A maker of six-axis industrial robots needs a joint servo motor with holding brake, resolver and pinion for a main axis of its large arms. It buys by framework contract, for new robots and as spares, so every unit must fit any arm without adjustment. Its repair centre renews worn teeth and wants to keep the rotor.

The motor bolts to a gearbox with a 94 mm bore (lead-in 1 mm) and four M10 screws on a 200 mm circle. Gear oil reaches the joint. The mating gears need straight teeth of module 1.5: 18 teeth, 20°, shift 0.25, lying 37 to 57 mm ahead of the mounting face. The robot's gland cover closes a 48 × 25 mm cable opening in the motor's side, with two M5 screws 35 mm apart. The controller supplies 24 V for the brake, reads a two-pole resolver and watches winding temperature. The motor works without a fan in air up to 40 °C, among dust and splashes.

The maker has foundries, presses, machining, gear cutting, heat treatment, welding, sheet metal, moulding, winding and painting in house or nearby, and the usual trade suppliers.

| Need | Target |
|---|---|
| Torque | 26 N m continuous, 72 N m peak |
| Speed | 3,000 rpm continuous, 4,500 rpm peak |
| Inverter link | 600 V DC |
| Tooth load at peak | 5.3 kN, possibly all on one gear |
| Holding torque, power off | at least 40 N m |
| Length behind mounting face | at most 300 mm |
| Cross-section | within 200 × 200 mm |
| Mass | at most 32 kg |
| Sealing, gland cover on | IP65 |
| Volume | 4,000 a year |
| Price | at most €950 |

The designer's answer:

**What the gearbox does to the motor**

The pinion's pitch radius is 13.5 mm, so 72 N m gives 72 / 0.0135 = 5.3 kN at the teeth, or 5.7 kN with the separating force. If one gear takes it all, that force bends the shaft 59 mm ahead of the front bearing's middle. With 196 mm between bearings, the front one carries 5.7 × 255 / 196 = 7.4 kN.

**How wide the body can be**

The mounting screws decide this. An M10 washer is 20 mm across, so on a 200 mm circle it leaves a body radius of 90 mm. I take 89. The section then gets eight lobes that stand clear of the diagonals, within 178 mm across the flats, and the frame's own screws go into six of them.

A connection box on the side is easy to reach, but with 40 mm for plugs it makes the motor 218 mm wide, against 200 allowed. The box goes on the rear, and length becomes the scarce thing.

**A winding with short ends**

A distributed winding runs smoothly, but its crossed end turns need some 35 mm at each end. Coils on single teeth need 11. The motor is 267 mm long behind its face with tooth coils; the other winding would make it about 315.

So there are twelve teeth and ten poles. The core is 160 mm across with a 96 mm bore and a 100 mm stack. Its teeth form a star, joined at the bore by 0.5 mm bridges. Coils are wound on bobbins away from the stator and slid on from outside, then a yoke ring is pressed over. This fills 63 % of the coil section: 18 turns × three 1.4 mm wires in 132 mm². The bridges leak some flux, which I accept for that fill.

With about 1.0 T in the gap, torque is 3 × 0.93 × 72 turns × 1.0 T × 0.099 m × 0.047 m × 28.3 A peak = 26 N m, at 20 A rms. At 60 A, saturation leaves an estimated 73 N m.

The link limits the turns. At 4,500 rpm the warm motor generates 1.3 N m/A × 471 rad/s / 3 × √6 = 500 V between lines, and cold magnets give about 550. Twenty turns would pass 600 V.

**Keeping magnets on and heat moving out**

Twenty magnets, 4 mm thick, are bonded to the rotor under a 0.4 mm glass band, with 0.6 mm of air outside. At 4,500 rpm each 35 g magnet pulls outward with 350 N, which puts about 28 MPa into the band.

Copper loss at rated torque is 3 × 20² × 0.10 Ω = 120 W. With iron and other losses I estimate 250 W at 3,000 rpm and a housing at 90 °C; at 4,500 rpm, 335 W and 107 °C. The stator is bonded into the housing with epoxy cured at 130 °C, so the cooling aluminium squeezes the bond at every running temperature.

**The frame**

In aluminium the frame is an estimated 5.8 kg of 27.7. Cast iron is 2.7 times as dense and would bring the motor to about 38 kg, over the limit.

The price aim settles the housing. A cast tube 170 mm deep with 1° of draft carries 3 mm of extra metal per side at one end, all to be machined off. An extruded 6063 profile arrives with its lobes, cooling grooves and stator keyway, and is then sawn, bored, faced and tapped.

Flange and rear shield are gravity die castings in A356, sound enough for thick sections and bored seats. The box and lid are thin and detailed, so they are pressure die cast in A380, with a slide for the cable port.

**Shaft, pinion and bearings**

Teeth cut on the shaft save a joint, but the repair centre would lose the rotor with them. The teeth also see about 5,300 / (20 × 1.5) × 2.7 = 480 MPa at their roots before any notch factor, which calls for case-hardening. The pinion is therefore its own piece in 16MnCr5, keyed, pressed into the 42CrMo4 shaft and held by an M8 screw. A thread in its shank pushes a worn one out. A collar shrunk over the shaft's slotted end keeps the socket tight. Honing of the flanks is bought outside.

The shaft's highest nominal bending stress is in its hollow neck, 33 mm outside and 21 inside: 5.7 kN × 35 mm / 2,950 mm³ = 68 MPa.

The front bearing is a 6208, whose static rating of about 18 kN covers 7.4 kN. It is held both ways. The rear 6206 floats against a wave spring, so the shaft can grow. An aluminium seat of 80 mm would open by 0.07 mm relative to the bearing at 107 °C, so both bearings sit in steel liners, bored after they are shrunk in.

**A brake that fails safe**

Springs close the brake and 24 V opens it. Each spring gives 32.3 N/mm × 5.75 mm = 186 N. Six of them, on two faces with friction 0.4 at a mean radius of 51 mm, hold 2 × 0.4 × 1,115 N × 0.051 m = 45 N m. Five would hold 38, under the target.

Opening fully takes 6 × 32.3 × 6 = 1,163 N. I estimate 1,400 N from the hot coil on 21.6 V, across a gap worn to 0.4 mm. The gap is 0.25 mm, set by three spacers faced to length. Every bore in the brake passes over the 62 mm rear bearing, so the brake comes off with the shield.

**Keeping oil and water out**

A fluoro-rubber lip seal runs on a 38 mm land; the 37 mm collar lets a new one pass. An O-ring on the pilot keeps oil in the gearbox, and one on each spigot seals the housing. The box and lid gaskets are squeezed from 1.5 to 1.2 mm against metal stops. They are soft sheet, 50 Shore A, because harder rubber would bow the castings between screws.

**Leads and plugs**

Phase leads of 4 mm² carry 5 A/mm². They leave with the brake and thermistor leads through a notch in the brake and a 42 × 16 mm window in the shield, large enough for finished plugs. A slit grommet then closes it. Four keyed plugs on two sheet-metal brackets take the robot's harness, with 45 mm of straight room for the mating plugs.

**Tooling for 4,000 a year**

Each motor takes 285 yoke sheets and 285 stars, over a million of each a year, so both are stamped. The 48,000 bobbins are moulded. Flat brake plates are laser cut and ground, which needs no press tool.

**Putting it together, and taking it apart**

The stator is bonded in first, then the shield goes on with its brake already built. Collar and pinion are fitted to the bare shaft, so no press force crosses a bearing. The rotor is lowered in with the flange, guided at both ends against the magnets' pull and with the brake held open. Resolver, seal, plugs, box and lid follow. Resolver and plugs can be reached by taking off the lid and box.

**Check against the brief**

- Continuous torque, 26 N m: to be tested, with its temperatures in 40 °C air; the gearbox's share of the heat must be agreed with the maker.
- Peak torque, 72 N m: to be tested; the estimate of 73 leaves almost no margin, so saturation must be computed before the dies are cut.
- Speed on a 600 V link: to be tested. Generated voltage stays below the link, but little is left to drive current at 4,500 rpm; the winding's inductance must show what torque remains.
- Tooth load, 5.3 kN: the front bearing carries it, 7.4 of 18 kN. Fatigue with notch factors is to be worked out for the shaft's neck, the front circlip's groove, the pinion's shank and the tooth roots, then tested.
- Holding torque: 45 N m nominal, and 44 with the gap worn to 0.4 mm, against 40. With the gap so worn, a tenth less spring force would miss it, so the springs need a tolerance; the linings are bought for friction of at least 0.4. Opening when hot is to be tested.
- Length: met, 267 mm over the lid screws, of 300.
- Cross-section: met, 178 × 178 mm, of 200 × 200.
- Mass: met, 27.7 kg, of 32.
- Gearbox and gland cover: met, with a 94 mm pilot, holes for M10 screws on 200 mm, teeth from 37 to 57 mm, and a 48 × 25 mm port with M5 threads 35 mm apart.
- Controller: 24 V brake, two-pole resolver and thermistors are fitted; the maker has yet to confirm plug types and excitation.
- Fit without adjustment: open until every resolver is set to one common zero.
- Renewable teeth: an M10 thread presses the pinion out, by a force still to be worked out; the rotor should come out first, so that pressing in a new pinion loads no bearing.
- IP65: to be tested with the gland cover on, and the shaft seal in gear oil.
- Volume: the tooling suits it; output to be tested.
- Price: not costed, which must be done against €950 before release; the extruded housing and untooled brake plates serve it.

Weak spots remain. At full rated torque on a single gear, the front bearing's calculated life is only about 8,000 h at 3,000 rpm; gears that share the load would lengthen it. The maker's duty cycle decides whether a larger bearing is needed. The pilot's O-ring lies so near the mounting face that a gearbox lead-in over 1 mm would spoil the seal. Replacement gaskets must be the same soft grade.

design.py (build123d, millimetres) builds the pieces and their assembly, and ends with product, the parts list, where each made piece names the folder of its shop programs. Its other words: bodies: what moves as one, the first standing still; joins: how the copies of a body hold; joints: a tree, each at 0 in the pose drawn; after: joints that move first; stops: copies that meet at the end of a range; springs: their two ends; cables: drawn only; order: each copy with the way it comes from, and how far; show: about six seconds of the product at work; part_of: the larger machine; in_place: wound, tied or threaded where it sits; yearly: how many are made in a year; spec: the ratings, loads, sizes and flows of such a product; drives: what moves each axis. Part 1 of 2:

FILE: design.py
"""Joint servo motor of a large six-axis robot: ten poles, 26 N m, with spring brake, resolver and pinion.

Every piece has its z along the shaft, toward the pinion, and its y up. A size named ..._Z is a station on the shaft,
counted from the flange's mounting face.
"""
import math

from build123d import *


# Fits, as differences of diameter
BEARING_PRESS = 0.01  # k5
PRESS = 0.04  # steel in steel
SHRINK = 0.1  # a steel liner in heated aluminium
BOND_PLAY = 0.1  # room for epoxy
HUB_PRESS = 0.06  # s6
KEY_PRESS = 0.02  # P9
RUBBER_GRIP = 0.2
SLIP = 0.04
SPIGOT_PLAY = 0.1  # H8/f8
LEAD_IN = 0.5
SUNK = 0.03  # a countersunk head under its face
DRAFT = 1  # degrees
CLEAR = {3: 3.4, 4: 4.5, 5: 5.5, 6: 6.6, 8: 9}  # holes for screws, ISO 273

# The section that housing, shield, box and lid share: a round body with two lobes on each side
HALF = 89
LOBE_R, LOBE_S, COVE_R = 7.5, 46, 8
LOBE_A = HALF - LOBE_R
FRONT_LOBES = [(LOBE_S, LOBE_A), (-LOBE_A, LOBE_S), (-LOBE_S, -LOBE_A), (LOBE_A, -LOBE_S)]
REAR_LOBES = [(LOBE_S, LOBE_A), (-LOBE_S, LOBE_A), (-LOBE_S, -LOBE_A), (LOBE_S, -LOBE_A)]
SIDE_LOBES = [(y, x) for x, y in REAR_LOBES]
DOWEL_D, DOWEL_L, DOWEL_PLAY = 6, 12, 0.2  # the play is in the loose half
DOWEL_HOLE = DOWEL_L / 2 + 1
FRAME_DOWEL, BOX_DOWELS = SIDE_LOBES[0], SIDE_LOBES[1::2]

# Flange
FLANGE_T, FLANGE_EDGE = 19, 0.8
EAR_TIP, EAR_R, EAR_SLOPE = 111.5, 15, 15
EAR_SEAT_W, EAR_SEAT_DEEP = 26, 3
MOUNT_PCD, MOUNT_THREAD = 200, 14  # the core hole of 12 clears an M10 screw (ISO 273), the thread takes a jacking tool
PILOT_D, PILOT_H = 94, 10  # j6, for a gearbox's bore with a lead-in 1 long at most, so that the O-ring lies behind it
PILOT_RING_BORE, PILOT_RING_CORD, PILOT_GROOVE_W, PILOT_GROOVE_Z = 90, 2.5, 3.3, 0.5  # O-ring 90 x 2.5
HEAD_POCKET_W, HEAD_POCKET_DEEP = 17, 11.5
SPIGOT_D, SPIGOT_BORE, SPIGOT_L = 166, 154, 7  # alike on flange and shield
JOINT_CORD, JOINT_GROOVE_W, JOINT_GROOVE_DEEP, JOINT_GROOVE_AT = 2, 2.8, 1.6, 2
FLANGE_HUB_D, FLANGE_WEB = 122, 12
CLIP_ROOM_D, CLIP_ROOM_Z, SEAL_BACK_D = 72, -0.5, 46
SEAL_D, SEAL_OD, SEAL_W, SEAL_Z = 38, 52, 7, 2.5  # DIN 3760; a new one passes over the collar

# Housing
HOUSING_L = 170
GROOVE_W, GROOVE_FIRST, GROOVE_PITCH, GROOVES, GROOVE_R = 3.5, 18.5, 6, 4, 0.6
FRONT_BORE, REGISTER_L = 158, 8
STATOR_KEY_W, STATOR_KEY_H, STATOR_KEY_PLAY = 6, 1.8, 0.4  # it clocks the stator; the epoxy fills its play
SNAP_GROOVE_D, SNAP_GROOVE_W, SNAP_T, SNAP_W, SNAP_GAP = 163, 2.7, 2.5, 5, 12  # a snap ring behind the stator
FRAME_SCREW_L, FRAME_TAP, FRAME_HOLE = 25, 21, 25
HOUSING_Z = -FLANGE_T - HOUSING_L

# Rear shield
SHIELD_T, SHIELD_POCKET_DEEP = 17, 10
SHIELD_WEB, SHIELD_HUB_D, SHIELD_HUB_H, HUB_FILLET = 7, 80, 26, 2
WINDOW_L, WINDOW_W, WINDOW_Y = 42, 16, -67  # the plugs of stator, brake and thermistors pass it with their leads on
GROMMET_BORE, GROMMET_HOLES, GROMMET_PITCH, GROMMET_SLIT, GROMMET_LIP, GROMMET_HEAD_T = 3.6, 5, 7.5, 0.1, 1.5, 1.5
EARTH_R, EARTH_AT, SERRATED_T, TERMINAL_T = 50, 245, 0.6, 1
SHIELD_Z = HOUSING_Z - SHIELD_T
LABEL_L, LABEL_W, LABEL_T, LABEL_AT = 37, 6.5, 0.1, 6.5

# Connection box and lid
GASKET_T, GASKET_GAP = 1.5, 1.2
GASKET_SHORE = 50  # Shore A, for both gaskets: a harder sheet bows box and lid between their screws, and overloads the box's lugs
SHIM_D, SHIM_BORE, LID_STOP_D = 12, 6, 9  # the screws clamp through these, and not through the rubber
BOX_L, BOX_INSET, BOX_DRAFT, PAD_W = 51, 0.4, 0.5, 79
BOX_WALL, BAY_W, BAY_R, RIB_W, RIB_FOOT = 4.4, 76, 5, 12, 79
LUG_X, LUG_Y, LUG_R, LUG_T, LEDGE_X = 77, 30, 7, 5, 41
CORE_D, CORE_DEEP, LID_TAP, LID_HOLE = 5.6, 30, 13, 17
GLAND_TAP, GLAND_HOLE = 6.8, 8.2  # blind, so that no water follows the gland cover's screws
PORT_L, PORT_W, PORT_AT, PORT_SCREWS, PORT_DRAFT = 48, 25, 26.5, 35, 2
LAND_R, LAND_SPAN, LAND_EAR_R, LAND_DEEP = 20.5, 24, 5.5, 0.5
LID_T, LID_INSET, LID_BOSS_R, LID_BOSS_H, LID_DRAFT = 3, 1, 6, 1.5, 3
LIP_INSET, LIP_W, LIP_H, LIP_CORNER, LIP_FILLET = 0.5, 2.5, 6, 8, 0.5
LUGS = [(a * LUG_X, b * LUG_Y) for a, b in ((1, 1), (-1, 1), (-1, -1), (1, -1))]
BOX_Z = SHIELD_Z - GASKET_GAP - BOX_L
LID_Z = BOX_Z - GASKET_GAP

# Stator: a star of twelve teeth takes ready-wound coils from outside, and is pressed into a yoke ring
STATOR_D, STATOR_BORE, STACK_L, STATOR_SHEET_T, STACK_FRONT_Z = 160, 96, 100, 0.35, -42
TEETH, TOOTH_W, TIP_BACK, SLOT_FLOOR, TOOTH_END, SLOT_R = 12, 14, 50, 70, 71.5, 0.3
BRIDGE_W, BRIDGE_T, NOTCH_W, NOTCH_DEEP = 4, 0.5, 6, 1.5  # the bridges join the teeth and close the slots
BOBBIN_WALL, BOBBIN_PLAY, BOBBIN_END_PLAY, BOBBIN_R, BOBBIN_DRAFT, CHEEK_T, CHEEK_BACK = 1, 0.1, 0.4, 1, 0.5, 1, 0.5
LINER_T, LINER_R, LINER_LIP, LINER_PAST, LINER_PLAY = 0.25, 0.5, 5, 8, 0.1  # two films between the phases, 5 of creepage to the iron
COIL_GAP = 0.8
STAR_LANE, LANE_PITCH, LANE_LIFT, LANE_RAMP, LINK_LANE, LEAD_LANE = 53, 3, 3, 14, 66, 75.5  # the sleeved wires from coil to coil
PTC_L, PTC_W, PTC_T, PTC_R, PTC_COILS = 9, 2.5, 2, 66, (8, 10, 0)  # a bead in each phase, laced to an end turn
STATOR_SHEET_COUNT = int(STACK_L / STATOR_SHEET_T)
STACK_Z, STACK_MIDDLE_Z = STACK_FRONT_Z - STACK_L, STACK_FRONT_Z - STACK_L / 2
BOBBIN_FROM, BOBBIN_TO = TIP_BACK + LINER_T, SLOT_FLOOR - LINER_PLAY - LINER_T
COIL_FROM, COIL_TO = BOBBIN_FROM + CHEEK_T, BOBBIN_TO - CHEEK_T
COIL_W, COIL_L = TOOTH_W + BOBBIN_PLAY + 2 * BOBBIN_WALL, STACK_L + BOBBIN_END_PLAY + 2 * BOBBIN_WALL  # inside the turns
LINER_L = STACK_L + 2 * LINER_PAST

# Rotor: ten rows of magnets under a glass band, air gap 0.6
POLES, CORE_OD, CORE_BORE, MAGNET_T, MAGNET_ARC, MAGNETS_IN_ROW, BAND_T = 10, 86, 45, 4, 30, 2, 0.4
MAGNET_L, ROTOR_SHEET_T = 49.5, 0.5  # the magnets keep clear of the rings and of each other
NIB_W, NIB_H, VENT_D, VENT_R = 4, 1, 8, 33.5
BALANCE_D, BALANCE_T = 93, 6
CORE_KEY, HUB_KEY, PINION_KEY = (14, 9, 90, 5.5), (10, 8, 18, 5), (5, 5, 12, 3)  # DIN 6885 A: width, height, length, depth in the shaft
KEY_TOP_PLAY = 0.3
CORE_CLIP = (42.5, 1.75, 1.85, 6.7, 4.7)  # DIN 471, behind the rear balance ring, which loosens as it warms
CORE_SHIM_D, CORE_SHIM_T = 55, 0.5  # chosen from 0.1 to 1: the stack is counted to its height within half a sheet
ROTOR_SHEET_COUNT = round(STACK_L / ROTOR_SHEET_T)

# Bearings: bore, outside, width, the inner ring's shoulder, and the ball
FRONT_BEARING, REAR_BEARING = (40, 80, 18, 52.6, 12), (30, 62, 16, 40.3, 9.5)  # 6208, 6206
BALL_PLAY = 0.03
FRONT_BEARING_Z, REAR_BEARING_Z = -21, -216
FRONT_CLIP, REAR_CLIP = (37.5, 1.75, 1.85, 6, 4.4), (28.6, 1.5, 1.6, 5, 3.5)  # DIN 471: groove, thickness, groove width, lug, back
FRONT_LINER_D, REAR_LINER_D, REAR_LINER_L, REAR_LINER_PROUD, REAR_LINER_HOLE = 87, 69, 24, 2, 53
FRONT_SEAT, REAR_SEAT = FRONT_BEARING[1] + 0.01, REAR_BEARING[1] + 0.02  # H6, and G6 where the ring floats; bored after the liners are shrunk in
WAVE_OD, WAVE_ID, WAVE_T, WAVE_H = 61.6, 52.3, 0.7, 2.8
RETAINER_D, RETAINER_BORE, RETAINER_T, RETAINER_PCD, RETAINER_SINK_D, RETAINER_SINK = 126, 70, 5, 108, 10, 7
SEALING_RING = (5.2, 9, 1)  # copper, under each of the retainer's screws

# Shaft end
NECK_D, COLLAR_D, COLLAR_L, COLLAR_EDGE, SHAFT_END_Z = 33, 37, 15, 1.2, 37
PINION_MODULE, PINION_TEETH, PINION_SHIFT, PINION_L, PINION_EDGE, BACKLASH = 1.5, 18, 0.25, 20, 1.2, 0.08
COLLAR_BORE, SHANK_D, SHANK_L, PINION_SINK_D, PINION_SINK, PINION_SCREW_L = 31, 21, 30, 14, 9, 55
SEAL_LAND_Z, SEAL_CONE, JOURNAL_END_Z, JOURNAL_CONE, SHOULDER_D, TAIL_SHOULDER_Z = 12, 3.5, 2, 1, 50, -220.5
JACK_THREAD, JACK_L, JACK_CLEAR = 10, 16, 10.5  # an M10 screw on a loose pin of 6 pushes a worn pinion out
END_TAP, END_HOLE, TAIL_TAP, TAIL_HOLE, CENTRE_D = 17, 22, 18, 22, 8
PINION_TIP = PINION_MODULE * (PINION_TEETH + 2 + 2 * PINION_SHIFT)

# Brake: six springs of 185 N close it, and on linings of friction 0.4 hold 45 N m; hot, at 21.6 V and across a worn gap, the coil pulls 1400 N.
# It is screwed to the shield on the bench, and comes off with it: all its bores pass over the rear bearing
BRAKE_D, BRAKE_R, BRAKE_CORNER, YOKE_T, YOKE_BORE, AIR_GAP = 144, 63.5, 1, 23, 63, 0.25
COIL_GROOVE_ID, COIL_GROOVE_OD, COIL_GROOVE_DEEP, LEAD_SLOT_W, LEAD_SLOT_DEEP = 88, 110, 17, 6, 12
SPRINGS, SPRING_D, SPRING_WIRE, SPRING_COILS, SPRING_FREE, POCKET_D, POCKET_DEEP = 6, 10, 1.8, 6, 25, 10.5, 19
ARMATURE_T, ARMATURE_BORE, PLATE_T, PLATE_BORE, PLATE_SINK_D = 5.8, 71, 4.8, 80, 13.5
DISC_D, DISC_T, LINING_BORE, LINING_T = 116, 3, 88, 1.5  # the spacers keep the disc within 0.5 of the middle
SPACERS, SPACER_D, SPACER_SEAT, SPACER_PLAY, SPACER_AT = 3, 10, 3, 0.2, 90
HUB_BORE, HUB_L, HUB_MODULE, HUB_TEETH, HUB_LEAD_IN = 38, 20, 1.5, 44, 3  # the shaft's step behind the hub is the shoulder of the 6206, to DIN 5418
YOKE_SCREWS, YOKE_SCREW_AT, BRAKE_DOWEL_AT = 4, 45, 30
BRAKE_DOWEL_DEEP = 5  # blind in the shield, so that the pin can't drop among the plugs when the aluminium is hot
HUB_TIP = HUB_MODULE * (HUB_TEETH + 2)
YOKE_Z = SHIELD_Z + SHIELD_WEB
ARMATURE_Z = YOKE_Z + YOKE_T + AIR_GAP
DISC_Z = ARMATURE_Z + ARMATURE_T + LINING_T
PLATE_Z = DISC_Z + DISC_T + LINING_T
HUB_Z = YOKE_Z + YOKE_T + 1
SPACER_L = PLATE_Z - (YOKE_Z + YOKE_T - SPACER_SEAT)  # faced to suit the lined disc: this sets the air gap

# Resolver, size 21
RESOLVER_D, RESOLVER_L, RESOLVER_BORE, RESOLVER_RIM_D, RESOLVER_RIM_T, RESOLVER_SEAT = 52, 24, 32, 60, 2, 8
TAIL_D, SLEEVE_D, SLEEVE_L, CLAMP_R, CLAMP_D, CLAMP_T, CLAMP_HEEL, CLAMP_AT = 17, 24, 26, 34, 11, 6, 2.5, 90
TAIL_PLAY, CAP_D, CAP_T = 0.03, 22, 4
RESOLVER_Z = SHIELD_Z - SHIELD_HUB_H
TAIL_Z = TAIL_SHOULDER_Z - SLEEVE_L + 0.5

# Plugs and their brackets
BRACKET_X, BRACKET_Y = 62, -12  # a mating plug has 45 of straight room
BRACKET_W, BRACKET_T, BRACKET_FOOT, BRACKET_H, BRACKET_HOLES, BRACKET_HOLE_Y, BRACKET_R = 32, 1.5, 18, 46, 18, 11, 3
POWER_PLUG, SIGNAL_PLUG, PTC_PLUG = (10, 33, 1, 4, 8), (14, 10, 3, 2, 4.2), (10, 6, 2, 1, 4.2)  # window width and height, columns, rows, pitch
POWER_AT, BRAKE_PLUG_AT, RESOLVER_PLUG_AT, PTC_PLUG_AT, PLUG_FRONT, PLUG_BACK = 25.5, 14, 27.5, 39.5, 14, 12

BASE = (Align.CENTER, Align.CENTER, Align.MIN)
TOP = (Align.CENTER, Align.CENTER, Align.MAX)


def polar(r, angle):
    return r * math.cos(math.radians(angle)), r * math.sin(math.radians(angle))


def circle_of(r, count, start=0):
    return [polar(r, start + 360 / count * k) for k in range(count)]


def lean(height, degrees=DRAFT):
    return height * math.tan(math.radians(degrees))


def drafted(outline, z, length, degrees):
    """An outline on the plane at z, drawn out so far along the axis; it narrows by the draft as it goes."""
    with BuildPart() as prism:
        with BuildSketch(Plane.XY.offset(z)):
            add(outline)
        extrude(amount=length, dir=(0, 0, 1))
        sides = [face for face in prism.faces() if abs(face.normal_at().Z) < 0.5]
        draft(sides, Plane.XY.offset(z), math.copysign(1, length) * degrees)
    return prism.part


def on(z, places):
    return Locations(*[(x, y, z) for x, y in places])


def half_section(*corners):
    """A section to revolve, from (diameter, z) corners."""
    with BuildSketch(Plane.XZ) as section:
        Polygon(*[(d / 2, z) for d, z in corners], align=None)
    return section.sketch


def ring_corners(bore, outside, length, edge=LEAD_IN):
    """A ring from z = 0 up, with all four edges chamfered."""
    a, b = bore + 2 * edge, outside - 2 * edge
    return [(a, 0), (b, 0), (outside, edge), (outside, length - edge), (b, length), (a, length), (bore, length - edge), (bore, edge)]


def lobed_outline(inset=0):
    half = HALF - inset
    with BuildSketch() as outline:
        Circle(half)
        Rectangle(2 * LOBE_A, 2 * LOBE_A, mode=Mode.INTERSECT)
        with PolarLocations(0, 2, angular_range=180):
            RectangleRounded(2 * half, 2 * (LOBE_S + LOBE_R - inset), LOBE_R - inset)
        fillet([v for v in outline.vertices() if abs(math.hypot(v.X, v.Y) - half) < 0.01], COVE_R + inset)
    return outline.sketch


def tooth_outline(module, teeth, shift=0, thinner=0, tip=None, root=None):
    """Involute teeth of 20 degrees, the first on +x."""
    pitch, pressure = module * teeth / 2, math.radians(20)
    base, tip, root = pitch * math.cos(pressure), tip or pitch + module * (1 + shift), root or pitch - module * (1.25 - shift)
    thick = module * (math.pi / 2 + 2 * shift * math.tan(pressure)) - thinner

    def flank(r):
        roll = math.acos(min(base / r, 1))
        return math.degrees(thick / (2 * pitch) + math.tan(pressure) - pressure - math.tan(roll) + roll)

    with BuildSketch() as outline:
        with BuildLine():
            for k in range(teeth):
                at, step = 360 / teeth * k, 360 / teeth
                for side in (-1, 1):
                    ThreePointArc(*[polar(r, at + side * flank(r)) for r in (root, (root + tip) / 2, tip)])
                ThreePointArc(*[polar(tip, at + side * flank(tip)) for side in (-1, 0, 1)])
                ThreePointArc(polar(root, at + flank(root)), polar(root, at + step / 2), polar(root, at + step - flank(root)))
        make_face()
    return outline.sketch


# ---------------------------------------------------------------- frame


def flange_outline(inset=0):
    slope = math.radians(EAR_SLOPE)
    corner = (EAR_TIP - EAR_R) / math.sqrt(2) + (EAR_R - inset) / (math.cos(slope) + math.sin(slope))
    flat = corner - (HALF - inset - corner) / math.tan(slope)
    quarter = [Vector(HALF - inset, flat), Vector(corner, corner), Vector(flat, HALF - inset)]
    with BuildSketch() as outline:
        Polygon(*[p.rotate(Axis.Z, 90 * k) for k in range(4) for p in quarter], align=None)
        fillet([v for v in outline.vertices() if abs(abs(v.X) - abs(v.Y)) < 1], EAR_R - inset)
    return outline.sketch


def spigot_corners(z, way):
    """A spigot with its O-ring groove, from the face at z out to its end and round to its bore."""
    d, floor, near, far = SPIGOT_D - SPIGOT_PLAY, SPIGOT_D - 2 * JOINT_GROOVE_DEEP, JOINT_GROOVE_AT, JOINT_GROOVE_AT + JOINT_GROOVE_W
    corners = [(d, 0), (d, near), (floor, near), (floor, far), (d, far), (d, SPIGOT_L - LEAD_IN), (d - 2 * LEAD_IN, SPIGOT_L), (SPIGOT_BORE, SPIGOT_L)]
    return [(x, z + way * h) for x, h in corners]


def flange_recess():
    """The cast ring between hub and spigot."""
    rim, end = SPIGOT_BORE, -FLANGE_T - SPIGOT_L - 3
    give = 2 * lean(-FLANGE_WEB - end, 3)
    with BuildSketch(Plane.XZ) as recess:
        Polygon(*[(d / 2, z) for d, z in ((FLANGE_HUB_D, end), (rim, end), (rim - give, -FLANGE_WEB), (FLANGE_HUB_D + give, -FLANGE_WEB))], align=None)
        fillet(recess.vertices().group_by(Axis.Y)[-1], 3)
    return recess.sketch


FLANGE_BORE = [(FRONT_LINER_D + 2 * LEAD_IN, FRONT_BEARING_Z), (FRONT_LINER_D, FRONT_BEARING_Z + LEAD_IN), (FRONT_LINER_D, FRONT_BEARING_Z + FRONT_BEARING[2]),
               (CLIP_ROOM_D, FRONT_BEARING_Z + FRONT_BEARING[2]), (CLIP_ROOM_D, CLIP_ROOM_Z), (SEAL_BACK_D, CLIP_ROOM_Z), (SEAL_BACK_D, SEAL_Z)]
RETAINER_SCREWS = circle_of(RETAINER_PCD / 2, 4)
SEAL_BORE = [(SEAL_OD, SEAL_Z), (SEAL_OD, PILOT_H - LEAD_IN), (SEAL_OD + 2 * LEAD_IN, PILOT_H)]


def make_flange():
    """Origin in the mounting face."""
    groove_top, hub_top = PILOT_GROOVE_Z + PILOT_GROOVE_W, FRONT_BEARING_Z
    with BuildPart() as flange:
        add(drafted(flange_outline(), -FLANGE_T, FLANGE_T, DRAFT))
        chamfer(flange.faces().sort_by(Axis.Z)[-1].edges(), FLANGE_EDGE)
        revolve(half_section((0, 0), (PILOT_D, 0), (PILOT_D, PILOT_GROOVE_Z), (PILOT_RING_BORE, PILOT_GROOVE_Z), (PILOT_RING_BORE, groove_top), (PILOT_D, groove_top),
                             (PILOT_D, PILOT_H - LEAD_IN), (PILOT_D - 2 * LEAD_IN, PILOT_H), (0, PILOT_H)), Axis.Z)
        revolve(half_section((0, -FLANGE_T), *spigot_corners(-FLANGE_T, -1)[:-1], (FLANGE_HUB_D + 12, -FLANGE_T - SPIGOT_L), (FLANGE_HUB_D + 12, hub_top), (0, hub_top)), Axis.Z)
        revolve(flange_recess(), Axis.Z, mode=Mode.SUBTRACT)
        revolve(half_section((0, hub_top), *FLANGE_BORE, *SEAL_BORE, (0, PILOT_H)), Axis.Z, mode=Mode.SUBTRACT)
        with BuildSketch(Plane.XY.offset(-FLANGE_T)):  # seats for the mounting screws' washers
            with PolarLocations(HALF + EAR_SEAT_W, 4, 45):
                SlotOverall(2 * EAR_SEAT_W, EAR_SEAT_W)
        extrude(amount=EAR_SEAT_DEEP, mode=Mode.SUBTRACT)
        with BuildSketch():  # a pocket in each side for a frame screw's head
            with PolarLocations(0, 4), Locations((LOBE_S, LOBE_A + HEAD_POCKET_W / 2)):
                SlotOverall(2 * HEAD_POCKET_W, HEAD_POCKET_W, rotation=90)
        extrude(amount=-HEAD_POCKET_DEEP, mode=Mode.SUBTRACT)
        with on(0, FRONT_LOBES):
            Hole(CLEAR[8] / 2)
        with PolarLocations(MOUNT_PCD / 2, 4, 45):
            Hole(MOUNT_THREAD / 2)
        with on(0, RETAINER_SCREWS):  # driven from the front, away from the magnets
            CounterBoreHole(CLEAR[5] / 2, RETAINER_SINK_D / 2, RETAINER_SINK)
        with on(-FLANGE_T, [FRAME_DOWEL]):
            Cylinder(DOWEL_D / 2, DOWEL_HOLE, align=BASE, mode=Mode.SUBTRACT)
    return flange.part


def housing_section():
    with BuildSketch() as grooves:
        with PolarLocations(0, 4), Locations(*[(HALF, side * (GROOVE_FIRST + k * GROOVE_PITCH)) for side in (1, -1) for k in range(GROOVES)]):
            Rectangle(4 * LOBE_R, GROOVE_W)
        Circle(HALF, mode=Mode.SUBTRACT)  # their floors lie on the round body
    with BuildSketch() as section:
        add(lobed_outline())
        add(grooves.sketch, mode=Mode.SUBTRACT)
        fillet([v for v in section.vertices() if min(abs(v.X), abs(v.Y)) < LOBE_S - 1], GROOVE_R)
    return section.sketch


REGISTER = [(SPIGOT_D + 2, 0), (SPIGOT_D, 1.5), (SPIGOT_D, REGISTER_L)]
STATOR_SEAT = [(STATOR_D + 2, REGISTER_L), (STATOR_D, REGISTER_L + 1.5), (STATOR_D, STACK_FRONT_Z - HOUSING_Z), (FRONT_BORE, STACK_FRONT_Z - HOUSING_Z), (FRONT_BORE, HOUSING_L - REGISTER_L)]
HOUSING_BORE = [*REGISTER, *STATOR_SEAT, *[(d, HOUSING_L - z) for d, z in REGISTER[::-1]]]


def stator_key(play=0):
    """The tab on each lamination's rim; with play, its keyway in the housing."""
    with BuildSketch() as key:
        with Locations((STATOR_D / 2 + STATOR_KEY_H + play, 0)):
            RectangleRounded(STATOR_KEY_W + play, STATOR_KEY_W + play, 0.5, align=(Align.MAX, Align.CENTER))
    return key.sketch


SNAP_GROOVE = (STACK_Z - HOUSING_Z - SNAP_GROOVE_W, STACK_Z - HOUSING_Z)


def make_housing():
    """Origin in the rear end. The stator goes in from there, and lies between the shoulder and a snap ring."""
    with BuildPart() as housing:
        extrude(housing_section(), HOUSING_L)
        revolve(half_section((0, 0), *HOUSING_BORE, (0, HOUSING_L)), Axis.Z, mode=Mode.SUBTRACT)
        with Locations((0, 0, SNAP_GROOVE[0])):
            Cylinder(SNAP_GROOVE_D / 2, SNAP_GROOVE_W, align=BASE, mode=Mode.SUBTRACT)
        extrude(stator_key(STATOR_KEY_PLAY), HOUSING_L, mode=Mode.SUBTRACT)
        for z, lobes, end in ((HOUSING_L, FRONT_LOBES, TOP), (0, REAR_LOBES, BASE)):
            with on(z, lobes):
                Cylinder(8 / 2, FRAME_TAP, align=end, mode=Mode.SUBTRACT)
                Cylinder(6.8 / 2, FRAME_HOLE, align=end, mode=Mode.SUBTRACT)
            with on(z, [FRAME_DOWEL]):
                Cylinder((DOWEL_D + DOWEL_PLAY) / 2, DOWEL_HOLE, align=end, mode=Mode.SUBTRACT)
    return housing.part


LINER_SEAT = SHIELD_WEB + REAR_LINER_PROUD - REAR_LINER_L
SHIELD_BORE = [(SPIGOT_BORE, SHIELD_T + SPIGOT_L), (SPIGOT_BORE, SHIELD_WEB), (REAR_LINER_D + 2 * LEAD_IN, SHIELD_WEB), (REAR_LINER_D, SHIELD_WEB - LEAD_IN),
               (REAR_LINER_D, LINER_SEAT), (RESOLVER_D + SLIP, LINER_SEAT), (RESOLVER_D + SLIP, LEAD_IN - SHIELD_HUB_H), (RESOLVER_D + SLIP + 2 * LEAD_IN, -SHIELD_HUB_H)]
BRACKET_SCREWS = [(side * BRACKET_X + k * BRACKET_HOLES / 2, BRACKET_Y + BRACKET_HOLE_Y) for side in (-1, 1) for k in (-1, 1)]
BRAKE_SCREWS, BRAKE_DOWEL = circle_of(BRAKE_R, YOKE_SCREWS, YOKE_SCREW_AT), polar(BRAKE_R, BRAKE_DOWEL_AT)
LEAD_XS = [(k - (GROMMET_HOLES - 1) / 2) * GROMMET_PITCH for k in range(GROMMET_HOLES)]  # U, V, W, thermistors, brake
BOX_TAP, BOX_HOLE, CLAMP_TAP, CLAMP_HOLE = 11.5, 14, 7, 9


def make_rear_shield():
    """Origin in the face that the box stands on."""
    with BuildPart() as shield:
        add(drafted(lobed_outline(), SHIELD_T, -SHIELD_T, DRAFT))
        Cylinder(SHIELD_HUB_D / 2, SHIELD_HUB_H, align=TOP)
        fillet([e for e in shield.edges().filter_by(GeomType.CIRCLE) if abs(e.radius - SHIELD_HUB_D / 2) < 0.01 and abs(e.arc_center.Z) < 0.01], HUB_FILLET)
        revolve(half_section((0, SHIELD_T), *spigot_corners(SHIELD_T, 1), (0, SHIELD_T + SPIGOT_L)), Axis.Z)
        revolve(half_section((0, SHIELD_T + SPIGOT_L), *SHIELD_BORE, (0, -SHIELD_HUB_H)), Axis.Z, mode=Mode.SUBTRACT)
        with BuildSketch():  # the upper and lower lobes are cut back for the frame screws' heads
            with GridLocations(2 * (LOBE_S + LOBE_R), 2 * (LOBE_A + LOBE_R), 2, 2):
                RectangleRounded(4 * LOBE_R, 4 * LOBE_R, LOBE_R)
        extrude(amount=SHIELD_POCKET_DEEP, mode=Mode.SUBTRACT)
        with BuildSketch():  # what goes through the web
            for places, d in ((BRAKE_SCREWS, CLEAR[6]), (BRACKET_SCREWS, 4), ([polar(EARTH_R, EARTH_AT)], 5)):
                with Locations(*places):
                    Circle(d / 2)
            with Locations((0, WINDOW_Y)):
                SlotOverall(WINDOW_L, WINDOW_W)
        extrude(amount=SHIELD_WEB, mode=Mode.SUBTRACT)
        for z, places, d, deep in ((0, REAR_LOBES, CLEAR[8], SHIELD_T), (0, LUGS, 5, BOX_TAP), (0, LUGS, 4.2, BOX_HOLE), (0, BOX_DOWELS, DOWEL_D, DOWEL_HOLE), (SHIELD_T - DOWEL_HOLE, [FRAME_DOWEL], DOWEL_D, DOWEL_HOLE),
                                   (SHIELD_WEB - BRAKE_DOWEL_DEEP, [BRAKE_DOWEL], DOWEL_D, BRAKE_DOWEL_DEEP),
                                   (-SHIELD_HUB_H, circle_of(CLAMP_R, 3, CLAMP_AT), 3, CLAMP_TAP), (-SHIELD_HUB_H, circle_of(CLAMP_R, 3, CLAMP_AT), 2.5, CLAMP_HOLE)):
            with on(z, places):
                Cylinder(d / 2, deep, align=BASE, mode=Mode.SUBTRACT)
    return shield.part


def box_room():
    """The inside of the box at its rear end: a bay between each pair of lobes, and a rib for the port's screws."""
    inner = HALF - BOX_WALL
    with BuildSketch() as room:
        Circle(inner)
        Rectangle(2 * RIB_FOOT, 2 * RIB_FOOT, mode=Mode.INTERSECT)
        with PolarLocations(0, 2, angular_range=180):
            RectangleRounded(2 * inner, BAY_W, BAY_R)
        with Locations((0, RIB_FOOT + RIB_W / 2)):
            RectangleRounded(RIB_W, RIB_W, 3, mode=Mode.SUBTRACT)
        fillet([v for v in room.vertices() if abs(math.hypot(v.X, v.Y) - inner) < 0.01 or abs(abs(v.X) - RIB_W / 2) + abs(v.Y - inner) < 0.01], 2)
    return room.sketch


def lug_outlines():
    """Four lugs for the screws, and four ledges that carry the gasket round the shield's pockets."""
    with BuildSketch() as lugs:
        for x, y in ((LUG_X, LUG_Y), (LEDGE_X, LUG_X)):
            with GridLocations(2 * x + 3, 2 * y + 3, 2, 2):
                RectangleRounded(2 * LUG_R + 3, 2 * LUG_R + 3, LUG_R - 1)
    return lugs.sketch


def land_outline():
    """The face that the robot's gland cover seals on: round the port, and out round its two screws."""
    a, b = LAND_SPAN / 2, PORT_SCREWS / 2
    slant = math.acos((LAND_R - LAND_EAR_R) / math.hypot(a, b)) - math.atan2(a, b)
    side = a * math.sin(slant) + LAND_R
    with BuildSketch() as land:
        Polygon((side / math.sin(slant), 0), (0, side / math.cos(slant)), (-side / math.sin(slant), 0), (0, -side / math.cos(slant)), align=None)
        fillet([v for v in land.vertices() if abs(v.X) < 0.01], LAND_EAR_R)
        fillet([v for v in land.vertices() if abs(v.Y) < 0.01], LAND_R)
    return land.sketch


PORT_PLANE = Plane((0, HALF, PORT_AT), x_dir=(1, 0, 0), z_dir=(0, -1, 0))


def port_core():
    with BuildSketch() as port:
        SlotOverall(PORT_L, PORT_W)
    return PORT_PLANE * drafted(port.sketch, 0, HALF - RIB_FOOT + 1, PORT_DRAFT)


def make_connection_box():
    """Origin in the rear rim."""
    with BuildPart() as box:
        add(drafted(lobed_outline(BOX_INSET), 0, BOX_L, BOX_DRAFT))
        with Locations((0, HALF - 1, 0)):  # the pad round the port, milled flush with the shield
            Box(PAD_W, 2, BOX_L, align=BASE)
        add(drafted(box_room(), 0, BOX_L, BOX_DRAFT), mode=Mode.SUBTRACT)
        for lug in lug_outlines().faces():
            add(drafted(lug, BOX_L, -LUG_T, LID_DRAFT))
        with on(BOX_L, LUGS):
            Hole(CLEAR[5] / 2, LUG_T)
        with on(BOX_L, REAR_LOBES + SIDE_LOBES):  # cored out, for even walls
            Cone(CORE_D / 2 - lean(CORE_DEEP), CORE_D / 2, CORE_DEEP, align=TOP, mode=Mode.SUBTRACT)
        with on(BOX_L, BOX_DOWELS):
            Hole((DOWEL_D + DOWEL_PLAY) / 2, DOWEL_HOLE)
        with on(0, REAR_LOBES + SIDE_LOBES):
            Cylinder(5 / 2, LID_TAP, align=BASE, mode=Mode.SUBTRACT)
            Cylinder(4.2 / 2, LID_HOLE, align=BASE, mode=Mode.SUBTRACT)
        with BuildSketch(PORT_PLANE):
            add(land_outline())
        extrude(amount=LAND_DEEP, mode=Mode.SUBTRACT)
        add(port_core(), mode=Mode.SUBTRACT)
        with Locations(PORT_PLANE), GridLocations(0, PORT_SCREWS, 1, 2):
            Cylinder(5 / 2, GLAND_TAP, align=BASE, mode=Mode.SUBTRACT)
            Cylinder(4.2 / 2, GLAND_HOLE, align=BASE, mode=Mode.SUBTRACT)
    return box.part


def lip_outline(inset):
    with BuildSketch() as lip:
        Circle(HALF - BOX_WALL - inset)
        Rectangle(2 * (RIB_FOOT - inset), 2 * (RIB_FOOT - inset), mode=Mode.INTERSECT)
        fillet(lip.vertices(), LIP_CORNER - inset)
    return lip.sketch


def make_lid():
    """Origin in the sealing face."""
    with BuildPart() as lid:
        add(drafted(lobed_outline(LID_INSET), 0, -LID_T, LID_DRAFT))
        with on(-LID_T, REAR_LOBES + SIDE_LOBES):
            Cone(LID_BOSS_R - lean(LID_BOSS_H, 15), LID_BOSS_R, LID_BOSS_H, align=TOP)
        fillet([f.outer_wire().edges()[0] for f in lid.faces().group_by(Axis.Z)[0]], 0.8)
        add(drafted(lip_outline(LIP_INSET), 0, LIP_H, LID_DRAFT))  # it centres the lid, and keeps it flat between the screws
        add(drafted(lip_outline(LIP_INSET + LIP_W), 0, LIP_H, -LID_DRAFT), mode=Mode.SUBTRACT)
        fillet([e for e in lid.edges() if abs((e @ 0.5).Z) < 0.01 and (e @ 0.5).length < HALF - BOX_WALL], LIP_FILLET)
        with on(0, REAR_LOBES + SIDE_LOBES):
            Cone(LID_STOP_D / 2, LID_STOP_D / 2 - lean(GASKET_GAP, LID_DRAFT), GASKET_GAP, align=BASE)
            Cylinder(CLEAR[5] / 2, GASKET_GAP, align=BASE, mode=Mode.SUBTRACT)
            Cone(CLEAR[5] / 2 + lean(LID_T + LID_BOSS_H, 2), CLEAR[5] / 2, LID_T + LID_BOSS_H, align=TOP, mode=Mode.SUBTRACT)
    return lid.part


def make_box_gasket():
    with BuildPart() as gasket:
        with BuildSketch():
            add(lobed_outline(BOX_INSET))
            add(box_room(), mode=Mode.SUBTRACT)
            add(lug_outlines())
            with Locations(*LUGS):
                Circle(SHIM_D - 1)
            for places, d in ((LUGS, SHIM_D - RUBBER_GRIP), (BOX_DOWELS, DOWEL_D + 0.5)):
                with Locations(*places):
                    Circle(d / 2, mode=Mode.SUBTRACT)
        extrude(amount=GASKET_T)
    return gasket.part


def make_lid_gasket():
    with BuildPart() as gasket:
        with BuildSketch():
            add(lobed_outline(BOX_INSET))
            add(box_room(), mode=Mode.SUBTRACT)
            with Locations(*REAR_LOBES, *SIDE_LOBES):
                Circle(LID_STOP_D / 2 + 0.3, mode=Mode.SUBTRACT)
        extrude(amount=GASKET_T)
    return gasket.part


def grommet_moulding():
    """Origin under its head."""
    with BuildPart() as grommet:
        with BuildSketch():
            SlotOverall(WINDOW_L + RUBBER_GRIP, WINDOW_W + RUBBER_GRIP)
        extrude(amount=SHIELD_WEB)
        chamfer(grommet.faces().sort_by(Axis.Z)[-1].edges(), LEAD_IN)
        with BuildSketch():
            SlotOverall(WINDOW_L + 2 * GROMMET_LIP, WINDOW_W + 2 * GROMMET_LIP)
        extrude(amount=-GROMMET_HEAD_T)
        with GridLocations(GROMMET_PITCH, 0, GROMMET_HOLES, 1):
            Hole(GROMMET_BORE / 2)
    return grommet.part


def make_grommet():
    """Slit to each hole, it is clipped onto the leads, pushed into the window, and holds them clear of the brake."""
    with BuildPart() as grommet:
        add(grommet_moulding())
        with GridLocations(GROMMET_PITCH, 0, GROMMET_HOLES, 1):
            Box(GROMMET_SLIT, WINDOW_W, 3 * SHIELD_WEB, align=(Align.CENTER, Align.MAX, Align.CENTER), mode=Mode.SUBTRACT)
    return grommet.part


def make_label():
    with BuildPart() as label:
        with BuildSketch():
            RectangleRounded(LABEL_L, LABEL_W, 0.5)
        extrude(amount=LABEL_T)
    return label.part


# ---------------------------------------------------------------- stator


HALF_PITCH = math.radians(180 / TEETH)


def make_tooth_lamination():
    """The star: its first tooth lies on +x."""
    with BuildPart() as lamination:
        with BuildSketch() as star:
            RegularPolygon(TIP_BACK, TEETH, major_radius=False, rotation=180 / TEETH)
            with PolarLocations(STATOR_BORE / 2 + BRIDGE_T, TEETH, 180 / TEETH):
                Rectangle(BRIDGE_W, BRIDGE_W, align=(Align.MIN, Align.CENTER), mode=Mode.SUBTRACT)
            with PolarLocations(0, TEETH):
                Rectangle(TOOTH_END + PRESS / 2, TOOTH_W, align=(Align.MIN, Align.CENTER))
            fillet(star.vertices(), SLOT_R)
            Circle(STATOR_BORE / 2, mode=Mode.SUBTRACT)
        extrude(amount=STATOR_SHEET_T)
    return lamination.part


def make_stator_lamination():
    """The yoke ring, with a seat for the end of each tooth."""
    with BuildPart() as lamination:
        with BuildSketch() as ring:
            Circle((STATOR_D - BOND_PLAY) / 2)
            RegularPolygon(SLOT_FLOOR, TEETH, major_radius=False, rotation=180 / TEETH, mode=Mode.SUBTRACT)
            with PolarLocations(0, TEETH // 2, angular_range=180):
                Rectangle(2 * TOOTH_END, TOOTH_W + SLIP, mode=Mode.SUBTRACT)
            fillet(ring.face().inner_wires()[0].vertices(), SLOT_R)
            add(stator_key())
            with PolarLocations(STATOR_D / 2, 3, 60):  # for the stacking jig
                RectangleRounded(2 * NOTCH_DEEP, NOTCH_W, 0.8, mode=Mode.SUBTRACT)
        extrude(amount=STATOR_SHEET_T)
    return lamination.part


def coil_side(r):
    """How far a coil reaches from the middle of its tooth, so far from the axis."""
    return r * math.tan(HALF_PITCH) - COIL_GAP / 2 / math.cos(HALF_PITCH)


def coil_build(r):
    return coil_side(r) - COIL_W / 2


def turn_outline(build):
    return RectangleRounded(COIL_W + 2 * build, COIL_L + 2 * build, BOBBIN_R + build)


def bobbin_cores():
    """The room for the tooth: it widens from the middle to both ends."""
    with BuildSketch() as window:
        Rectangle(TOOTH_W + BOBBIN_PLAY, STACK_L + BOBBIN_END_PLAY)
    return [Plane.YZ * drafted(window.sketch, (BOBBIN_FROM + BOBBIN_TO) / 2, k * (BOBBIN_TO - BOBBIN_FROM) / 2, -BOBBIN_DRAFT) for k in (-1, 1)]


def bobbin_outside():
    reach = coil_side(COIL_TO)
    give = lean(reach, BOBBIN_DRAFT)
    with BuildPart() as bobbin:
        for r, edge in ((BOBBIN_FROM, COIL_FROM), (COIL_TO, COIL_TO)):  # the cheeks
            with BuildSketch(Plane.YZ.offset(r)):
                turn_outline(coil_build(edge) - CHEEK_BACK)
            extrude(amount=CHEEK_T)
        with BuildSketch():  # they thin toward their rims
            Polygon((COIL_FROM, 0), (COIL_FROM - give, -reach), (COIL_TO + give, -reach), (COIL_TO, 0), (COIL_TO + give, reach), (COIL_FROM - give, reach), align=None)
        extrude(amount=STACK_L, both=True, mode=Mode.SUBTRACT)
        with BuildSketch(Plane.YZ.offset(BOBBIN_FROM)):
            turn_outline(0)
        extrude(amount=BOBBIN_TO - BOBBIN_FROM)
    return bobbin.part


def make_bobbin():
    """For the tooth on +x; origin on the motor's axis, in the middle of the stack, as for coil and liner."""
    with BuildPart() as bobbin:
        add(bobbin_outside())
        add(bobbin_cores(), mode=Mode.SUBTRACT)
    return bobbin.part


def make_coil():
    """Eighteen turns, laid in layers on the spinning bobbin."""
    with BuildPart() as coil:
        for r in (COIL_FROM, COIL_TO):
            with BuildSketch(Plane.YZ.offset(r)):
                turn_outline(coil_build(r))
        loft()
        with BuildSketch(Plane.YZ):
            turn_outline(0)
        extrude(amount=SLOT_FLOOR, mode=Mode.SUBTRACT)
    return coil.part


def liner_line(out=0):
    """A slot liner's section from lip to lip, so far outside the coil's side and the bobbin's cheeks."""
    ends = [(Vector(r + k * out, coil_side(r) - LINER_LIP), Vector(r + k * out, coil_side(r + k * out) + out / math.cos(HALF_PITCH))) for r, k in ((BOBBIN_FROM, -1), (BOBBIN_TO, 1))]
    return [*ends[0], *ends[1][::-1]]


def make_slot_liner():
    """A channel over one side of a coil; its lips lie between the bobbin's cheeks and the iron."""
    inner, outer = liner_line(), liner_line(LINER_T)
    with BuildPart() as liner:
        with BuildSketch():
            with BuildLine():
                FilletPolyline(*outer, radius=LINER_R + LINER_T)
                FilletPolyline(*inner, radius=LINER_R)
                Line(outer[0], inner[0])
                Line(outer[-1], inner[-1])
            make_face()
        extrude(amount=LINER_L / 2, both=True)
    return liner.part


def make_thermistor():
    with BuildPart() as bead:
        with BuildSketch(Plane.YZ):
            SlotOverall(PTC_L, PTC_W)
        extrude(amount=PTC_T)
    return bead.part


# ---------------------------------------------------------------- rotor

SHOULDER_Z = STACK_FRONT_Z + BALANCE_T
CORE_SEAT_Z = STACK_Z - BALANCE_T
FRONT_CLIP_Z, CORE_CLIP_Z, REAR_CLIP_Z = FRONT_BEARING_Z + FRONT_BEARING[2], CORE_SEAT_Z - CORE_SHIM_T, REAR_BEARING_Z
# The shaft's steps from the pinion back: diameter, and the station where each ends
SHAFT_STEPS = [(COLLAR_BORE + PRESS, SHAFT_END_Z - COLLAR_L), (NECK_D, SEAL_LAND_Z), (SEAL_D, JOURNAL_END_Z), (FRONT_BEARING[0] + BEARING_PRESS, FRONT_BEARING_Z), (SHOULDER_D, SHOULDER_Z),
               (CORE_BORE + PRESS, HUB_Z + HUB_L), (HUB_BORE + HUB_PRESS, HUB_Z - 1), (HUB_BORE - 0.5, REAR_BEARING_Z + REAR_BEARING[2]),
               (REAR_BEARING[0] + BEARING_PRESS, TAIL_SHOULDER_Z), (TAIL_D - TAIL_PLAY, TAIL_Z)]
SHAFT_CONES = {SEAL_D: SEAL_CONE, FRONT_BEARING[0] + BEARING_PRESS: JOURNAL_CONE}  # they lead the seal's lips and the bearing onto their seats
CLIP_GROOVES = [(FRONT_CLIP[0], FRONT_CLIP_Z, FRONT_CLIP[2]), (REAR_CLIP[0], REAR_CLIP_Z - REAR_CLIP[2], REAR_CLIP[2]),
                (CORE_CLIP[0], CORE_CLIP_Z - CORE_CLIP[2], CORE_CLIP[2])]  # diameter, rear flank, width
SOCKET_Z = SHAFT_END_Z - SHANK_L - 1
KEY_SEATS = [(CORE_KEY, CORE_BORE, STACK_MIDDLE_Z), (HUB_KEY, HUB_BORE, HUB_Z + HUB_L / 2)]  # key, shaft, middle
PINION_KEY_AT = PINION_KEY[2] / 2 + 1  # behind the teeth


def shaft_corners():
    """The shaft's outside from the front, with a lead-in at the start of each step."""
    corners, front = [], SHAFT_END_Z
    for k, (d, back) in enumerate(SHAFT_STEPS):
        before, after = SHAFT_STEPS[k - 1][0] if k else 0, SHAFT_STEPS[k + 1][0] if k + 1 < len(SHAFT_STEPS) else 0
        if d in SHAFT_CONES:
            corners += [(d, front - SHAFT_CONES[d])]
        else:
            corners += [(d - 2 * LEAD_IN, front), (d, front - LEAD_IN)] if d - before > 5 * LEAD_IN else [(d, front)]
        corners += [(d, back + LEAD_IN), (d - 2 * LEAD_IN, back)] if d - after > 3 * LEAD_IN else [(d, back)]
        front = back
    return corners


def keyway_plane(key, d, z):
    return Plane((0, d / 2 - key[3], z), x_dir=(0, 0, 1), z_dir=(0, 1, 0))


def make_shaft():
    """Origin in the plane of the flange's mounting face."""
    with BuildPart() as shaft:
        revolve(half_section((0, SOCKET_Z), (SHANK_D, SOCKET_Z), (SHANK_D, SHAFT_END_Z - LEAD_IN), (SHANK_D + 2 * LEAD_IN, SHAFT_END_Z), *shaft_corners(), (CENTRE_D, TAIL_Z), (0, TAIL_Z + CENTRE_D / 2 * math.sqrt(3))), Axis.Z)
        for d, z, w in CLIP_GROOVES:
            revolve(half_section((d, z), (SHOULDER_D, z), (SHOULDER_D, z + w), (d, z + w)), Axis.Z, mode=Mode.SUBTRACT)
        for key, d, z in KEY_SEATS:
            with BuildSketch(keyway_plane(key, d, z)):
                SlotOverall(key[2], key[0])
            extrude(amount=key[1], mode=Mode.SUBTRACT)
        with BuildSketch(Plane((0, 0, SHAFT_END_Z), x_dir=(0, 0, 1), z_dir=(0, 1, 0))):  # an open slot for the pinion's key, which the collar closes
            SlotOverall(2 * PINION_KEY_AT + PINION_KEY[2] + 1, PINION_KEY[0])
        extrude(amount=NECK_D, mode=Mode.SUBTRACT)
        for z, d, deep, end in ((SOCKET_Z, 8, END_TAP, TOP), (SOCKET_Z, 6.8, END_HOLE, TOP), (TAIL_Z, 6, TAIL_TAP, BASE), (TAIL_Z, 5, TAIL_HOLE, BASE)):
            with Locations((0, 0, z)):
                Cylinder(d / 2, deep, align=end, mode=Mode.SUBTRACT)
    return shaft.part


def keyway_top(key, d):
    return d / 2 - key[3] + key[1] + KEY_TOP_PLAY


def make_rotor_lamination():
    """Nibs on the rim space the magnets."""
    with BuildPart() as lamination:
        with BuildSketch():
            Circle(CORE_OD / 2)
            with PolarLocations(CORE_OD / 2, POLES, 180 / POLES):
                RectangleRounded(2 * NIB_H, NIB_W, 0.4)
            Circle(CORE_BORE / 2, mode=Mode.SUBTRACT)
            RectangleRounded(CORE_KEY[0] + SLIP, keyway_top(CORE_KEY, CORE_BORE), 0.4, align=(Align.CENTER, Align.MIN), mode=Mode.SUBTRACT)
            with PolarLocations(VENT_R, POLES):  # less inertia, where the flux is least
                Circle(VENT_D / 2, mode=Mode.SUBTRACT)
        extrude(amount=ROTOR_SHEET_T)
    return lamination.part


def make_magnet():
    with BuildPart() as magnet:
        with BuildSketch():
            Circle(CORE_OD / 2 + MAGNET_T)
            Circle(CORE_OD / 2, mode=Mode.SUBTRACT)
            Polygon((0, 0), polar(CORE_OD, -MAGNET_ARC / 2), polar(CORE_OD, MAGNET_ARC / 2), align=None, mode=Mode.INTERSECT)
        extrude(amount=MAGNET_L / 2, both=True)
    return magnet.part


def plain_ring(bore, outside, length):
    with BuildPart() as ring:
        Cylinder(outside / 2, length, align=BASE)
        Hole(bore / 2)
    return ring.part


def turned_ring(corners):
    with BuildPart() as ring:
        revolve(half_section(*corners), Axis.Z)
    return ring.part


def bush_corners(outside, length):
    """A bush for an M6 screw, chamfered outside."""
    return [(CLEAR[6], 0), *ring_corners(CLEAR[6], outside, length, 0.3)[1:5], (CLEAR[6], length)]


def make_tail_cap():
    """It clamps the resolver's rotor against the shaft's shoulder."""
    return turned_ring(bush_corners(CAP_D, CAP_T))


def make_magnet_band():
    return plain_ring(CORE_OD + 2 * MAGNET_T, CORE_OD + 2 * (MAGNET_T + BAND_T), STACK_L)


def make_balance_ring():
    return turned_ring(ring_corners(CORE_BORE, BALANCE_D, BALANCE_T))


def make_collar():
    """Shrunk over the shaft's end, it keeps the socket tight on the pinion's shank."""
    with BuildPart() as collar:
        revolve(half_section(*ring_corners(COLLAR_BORE, COLLAR_D, COLLAR_L)[:3], (COLLAR_D, COLLAR_L), *ring_corners(COLLAR_BORE, COLLAR_D, COLLAR_L)[5:]), Axis.Z)
        fillet(collar.faces().sort_by(Axis.Z)[-1].outer_wire().edges(), COLLAR_EDGE)
    return collar.part


PINION_BLANK = [(PINION_TIP - 2 * PINION_EDGE, PINION_L), (PINION_TIP, PINION_L - PINION_EDGE), (PINION_TIP, 0), (SHANK_D + PRESS, 0), (SHANK_D + PRESS, 1 - SHANK_L), (SHANK_D - 1, -SHANK_L)]


def make_pinion():
    """Origin in the shoulder behind the teeth. These are honed and crowned after hardening, to ISO 1328 grade 6."""
    with BuildPart() as pinion:
        revolve(half_section((0, PINION_L), *PINION_BLANK, (0, -SHANK_L)), Axis.Z)
        with BuildSketch():  # the gaps between the teeth
            Circle(PINION_TIP)
            add(tooth_outline(PINION_MODULE, PINION_TEETH, PINION_SHIFT, BACKLASH, tip=PINION_TIP / 2 + 0.05), mode=Mode.SUBTRACT)
        extrude(amount=PINION_L, mode=Mode.SUBTRACT)
        with Locations((0, 0, PINION_L)):
            CounterBoreHole(JACK_THREAD / 2, PINION_SINK_D / 2, PINION_SINK)
            Hole(JACK_CLEAR / 2, PINION_L + SHANK_L - JACK_L)
        with BuildSketch(keyway_plane(PINION_KEY, SHANK_D, -PINION_KEY_AT)):
            SlotOverall(PINION_KEY[2], PINION_KEY[0] - KEY_PRESS)
        extrude(amount=PINION_KEY[1], mode=Mode.SUBTRACT)
    return pinion.part


def make_front_liner():
    return turned_ring(ring_corners(FRONT_SEAT, FRONT_LINER_D + SHRINK, FRONT_BEARING[2]))


REAR_LINER_Z = SHIELD_Z + LINER_SEAT

WAVE_SEAT = REAR_BEARING_Z - WAVE_H - REAR_LINER_Z


def make_rear_liner():
    """A cup: the wave spring lies on its floor, and its rim centres the brake."""
    corners = ring_corners(REAR_SEAT, REAR_LINER_D + SHRINK, REAR_LINER_L)
    return turned_ring([(REAR_LINER_HOLE, 0), *corners[1:7], (REAR_SEAT, WAVE_SEAT), (REAR_LINER_HOLE, WAVE_SEAT)])


def make_retainer():
    with BuildPart() as retainer:
        Cylinder(RETAINER_D / 2, RETAINER_T, align=BASE)
        Hole(RETAINER_BORE / 2)
        with on(0, RETAINER_SCREWS):
            Hole(5 / 2)
    return retainer.part


# ---------------------------------------------------------------- brake

YOKE_RECESS_D, YOKE_RECESS = REAR_LINER_D + SHRINK + SLIP, REAR_LINER_PROUD + 0.5
SPACER_PLACES = circle_of(BRAKE_R, SPACERS, SPACER_AT)


def lead_notch():
    """In line with the shield's window, for the leads and their plugs."""
    with BuildSketch() as notch:
        with Locations((0, WINDOW_Y - WINDOW_W / 2)):
            RectangleRounded(WINDOW_L, 2 * WINDOW_W, WINDOW_W / 2)
    return notch.sketch


def brake_outline():
    with BuildSketch() as outline:
        Circle(BRAKE_D / 2)
        add(lead_notch(), mode=Mode.SUBTRACT)
        fillet([v for v in outline.vertices() if v.Y < WINDOW_Y - 1], BRAKE_CORNER)
    return outline.sketch


def make_brake_yoke():
    """Origin in the back, which lies on the shield."""
    with BuildPart() as yoke:
        revolve(half_section((YOKE_RECESS_D + 2 * LEAD_IN, 0), *ring_corners(YOKE_BORE, BRAKE_D, YOKE_T)[1:7], (YOKE_BORE, YOKE_RECESS), (YOKE_RECESS_D, YOKE_RECESS), (YOKE_RECESS_D, LEAD_IN)), Axis.Z)
        with BuildSketch(Plane.XY.offset(YOKE_T)):
            Circle(COIL_GROOVE_OD / 2)
            Circle(COIL_GROOVE_ID / 2, mode=Mode.SUBTRACT)
        extrude(amount=-COIL_GROOVE_DEEP, mode=Mode.SUBTRACT)
        with on(YOKE_T, circle_of(BRAKE_R, SPRINGS)):
            Hole(POCKET_D / 2, POCKET_DEEP)
        with on(YOKE_T, SPACER_PLACES):
            CounterBoreHole(6 / 2, (SPACER_D + SLIP) / 2, SPACER_SEAT)
        with on(0, BRAKE_SCREWS):
            Hole(6 / 2)
        with on(0, [BRAKE_DOWEL]):
            Hole((DOWEL_D + DOWEL_PLAY) / 2)
        extrude(lead_notch(), YOKE_T, mode=Mode.SUBTRACT)
        with Locations((LEAD_XS[-1], -COIL_GROOVE_ID / 2 - LEAD_SLOT_W / 2, YOKE_T)):  # the coil's leads leave by this slot, which the potting fills
            Box(LEAD_SLOT_W, WINDOW_W, LEAD_SLOT_DEEP, align=(Align.CENTER, Align.MAX, Align.MAX), mode=Mode.SUBTRACT)
    return yoke.part


def make_brake_coil():
    return plain_ring(COIL_GROOVE_ID + 0.2, COIL_GROOVE_OD - 0.2, COIL_GROOVE_DEEP - 1)


def make_brake_spring():
    return plain_ring(SPRING_D - 2 * SPRING_WIRE, SPRING_D, POCKET_DEEP + AIR_GAP)


def make_armature():
    with BuildPart() as armature:
        extrude(brake_outline(), ARMATURE_T)
        Hole(ARMATURE_BORE / 2)
        with on(0, SPACER_PLACES):
            Hole((SPACER_D + SPACER_PLAY) / 2)
    return armature.part


def make_counter_plate():
    with BuildPart() as plate:
        extrude(brake_outline(), PLATE_T)
        Hole(PLATE_BORE / 2)
        with on(PLATE_T, SPACER_PLACES):
            CounterSinkHole(CLEAR[6] / 2, PLATE_SINK_D / 2, counter_sink_angle=90)
    return plate.part


def make_brake_spacer():
    return turned_ring(bush_corners(SPACER_D, SPACER_L))


def disc_spline():
    """The hub's teeth with room round them."""
    pitch = HUB_MODULE * HUB_TEETH / 2
    return tooth_outline(HUB_MODULE, HUB_TEETH, thinner=-BACKLASH, tip=pitch + 1.2 * HUB_MODULE, root=pitch - 0.9 * HUB_MODULE)


def make_friction_disc():
    with BuildPart() as disc:
        with BuildSketch():
            Circle(DISC_D / 2)
            add(disc_spline(), mode=Mode.SUBTRACT)
        extrude(amount=DISC_T)
    return disc.part


def make_lining():
    return plain_ring(LINING_BORE, DISC_D, LINING_T)


def hub_corners():
    corners = ring_corners(HUB_BORE, HUB_TIP, HUB_L)
    return [*corners[:3], (HUB_TIP, HUB_L - HUB_LEAD_IN), (HUB_TIP - 2 * HUB_LEAD_IN, HUB_L), *corners[5:]]


def make_brake_hub():
    """The long chamfer points to the rear, and leads the teeth into the disc."""
    with BuildPart() as hub:
        revolve(half_section(*hub_corners()), Axis.Z)
        with BuildSketch():
            Circle(HUB_TIP)
            add(tooth_outline(HUB_MODULE, HUB_TEETH, thinner=BACKLASH, tip=HUB_TIP / 2 + 0.05), mode=Mode.SUBTRACT)
            Rectangle(keyway_top(HUB_KEY, HUB_BORE), HUB_KEY[0], align=(Align.MIN, Align.CENTER))
        extrude(amount=HUB_L, mode=Mode.SUBTRACT)
    return hub.part


# ---------------------------------------------------------------- plug brackets

POWER_WINDOWS = [(POWER_PLUG, POWER_AT)]
SIGNAL_WINDOWS = [(SIGNAL_PLUG, BRAKE_PLUG_AT), (SIGNAL_PLUG, RESOLVER_PLUG_AT), (PTC_PLUG, PTC_PLUG_AT)]


def plug_bracket(windows):
    """The foot lies on z = 0 and points to +y; the upright stands on y = 0."""
    with BuildPart() as bracket:
        with BuildSketch(Plane.YZ) as side:
            Polygon((0, 0), (BRACKET_FOOT, 0), (BRACKET_FOOT, BRACKET_T), (BRACKET_T, BRACKET_T), (BRACKET_T, BRACKET_H), (0, BRACKET_H), align=None)
            fillet(side.vertices().sort_by_distance((BRACKET_T, BRACKET_T))[0], BRACKET_T)
            fillet(side.vertices().sort_by_distance((0, 0))[0], 2 * BRACKET_T)
        extrude(amount=BRACKET_W / 2, both=True)
        fillet(bracket.edges().filter_by(Axis.Y).group_by(Axis.Z)[-1] + bracket.edges().filter_by(Axis.Z).group_by(Axis.Y)[-1], BRACKET_R)
        with Locations((0, BRACKET_HOLE_Y)), GridLocations(BRACKET_HOLES, 0, 2, 1):
            Hole(CLEAR[4] / 2)
        for plug, at in windows:
            with Locations((0, 0, at)):
                Box(plug[0], 2 * BRACKET_T, plug[1], mode=Mode.SUBTRACT)
    return bracket.part


def make_power_bracket():
    return plug_bracket(POWER_WINDOWS)


def make_signal_bracket():
    return plug_bracket(SIGNAL_WINDOWS)
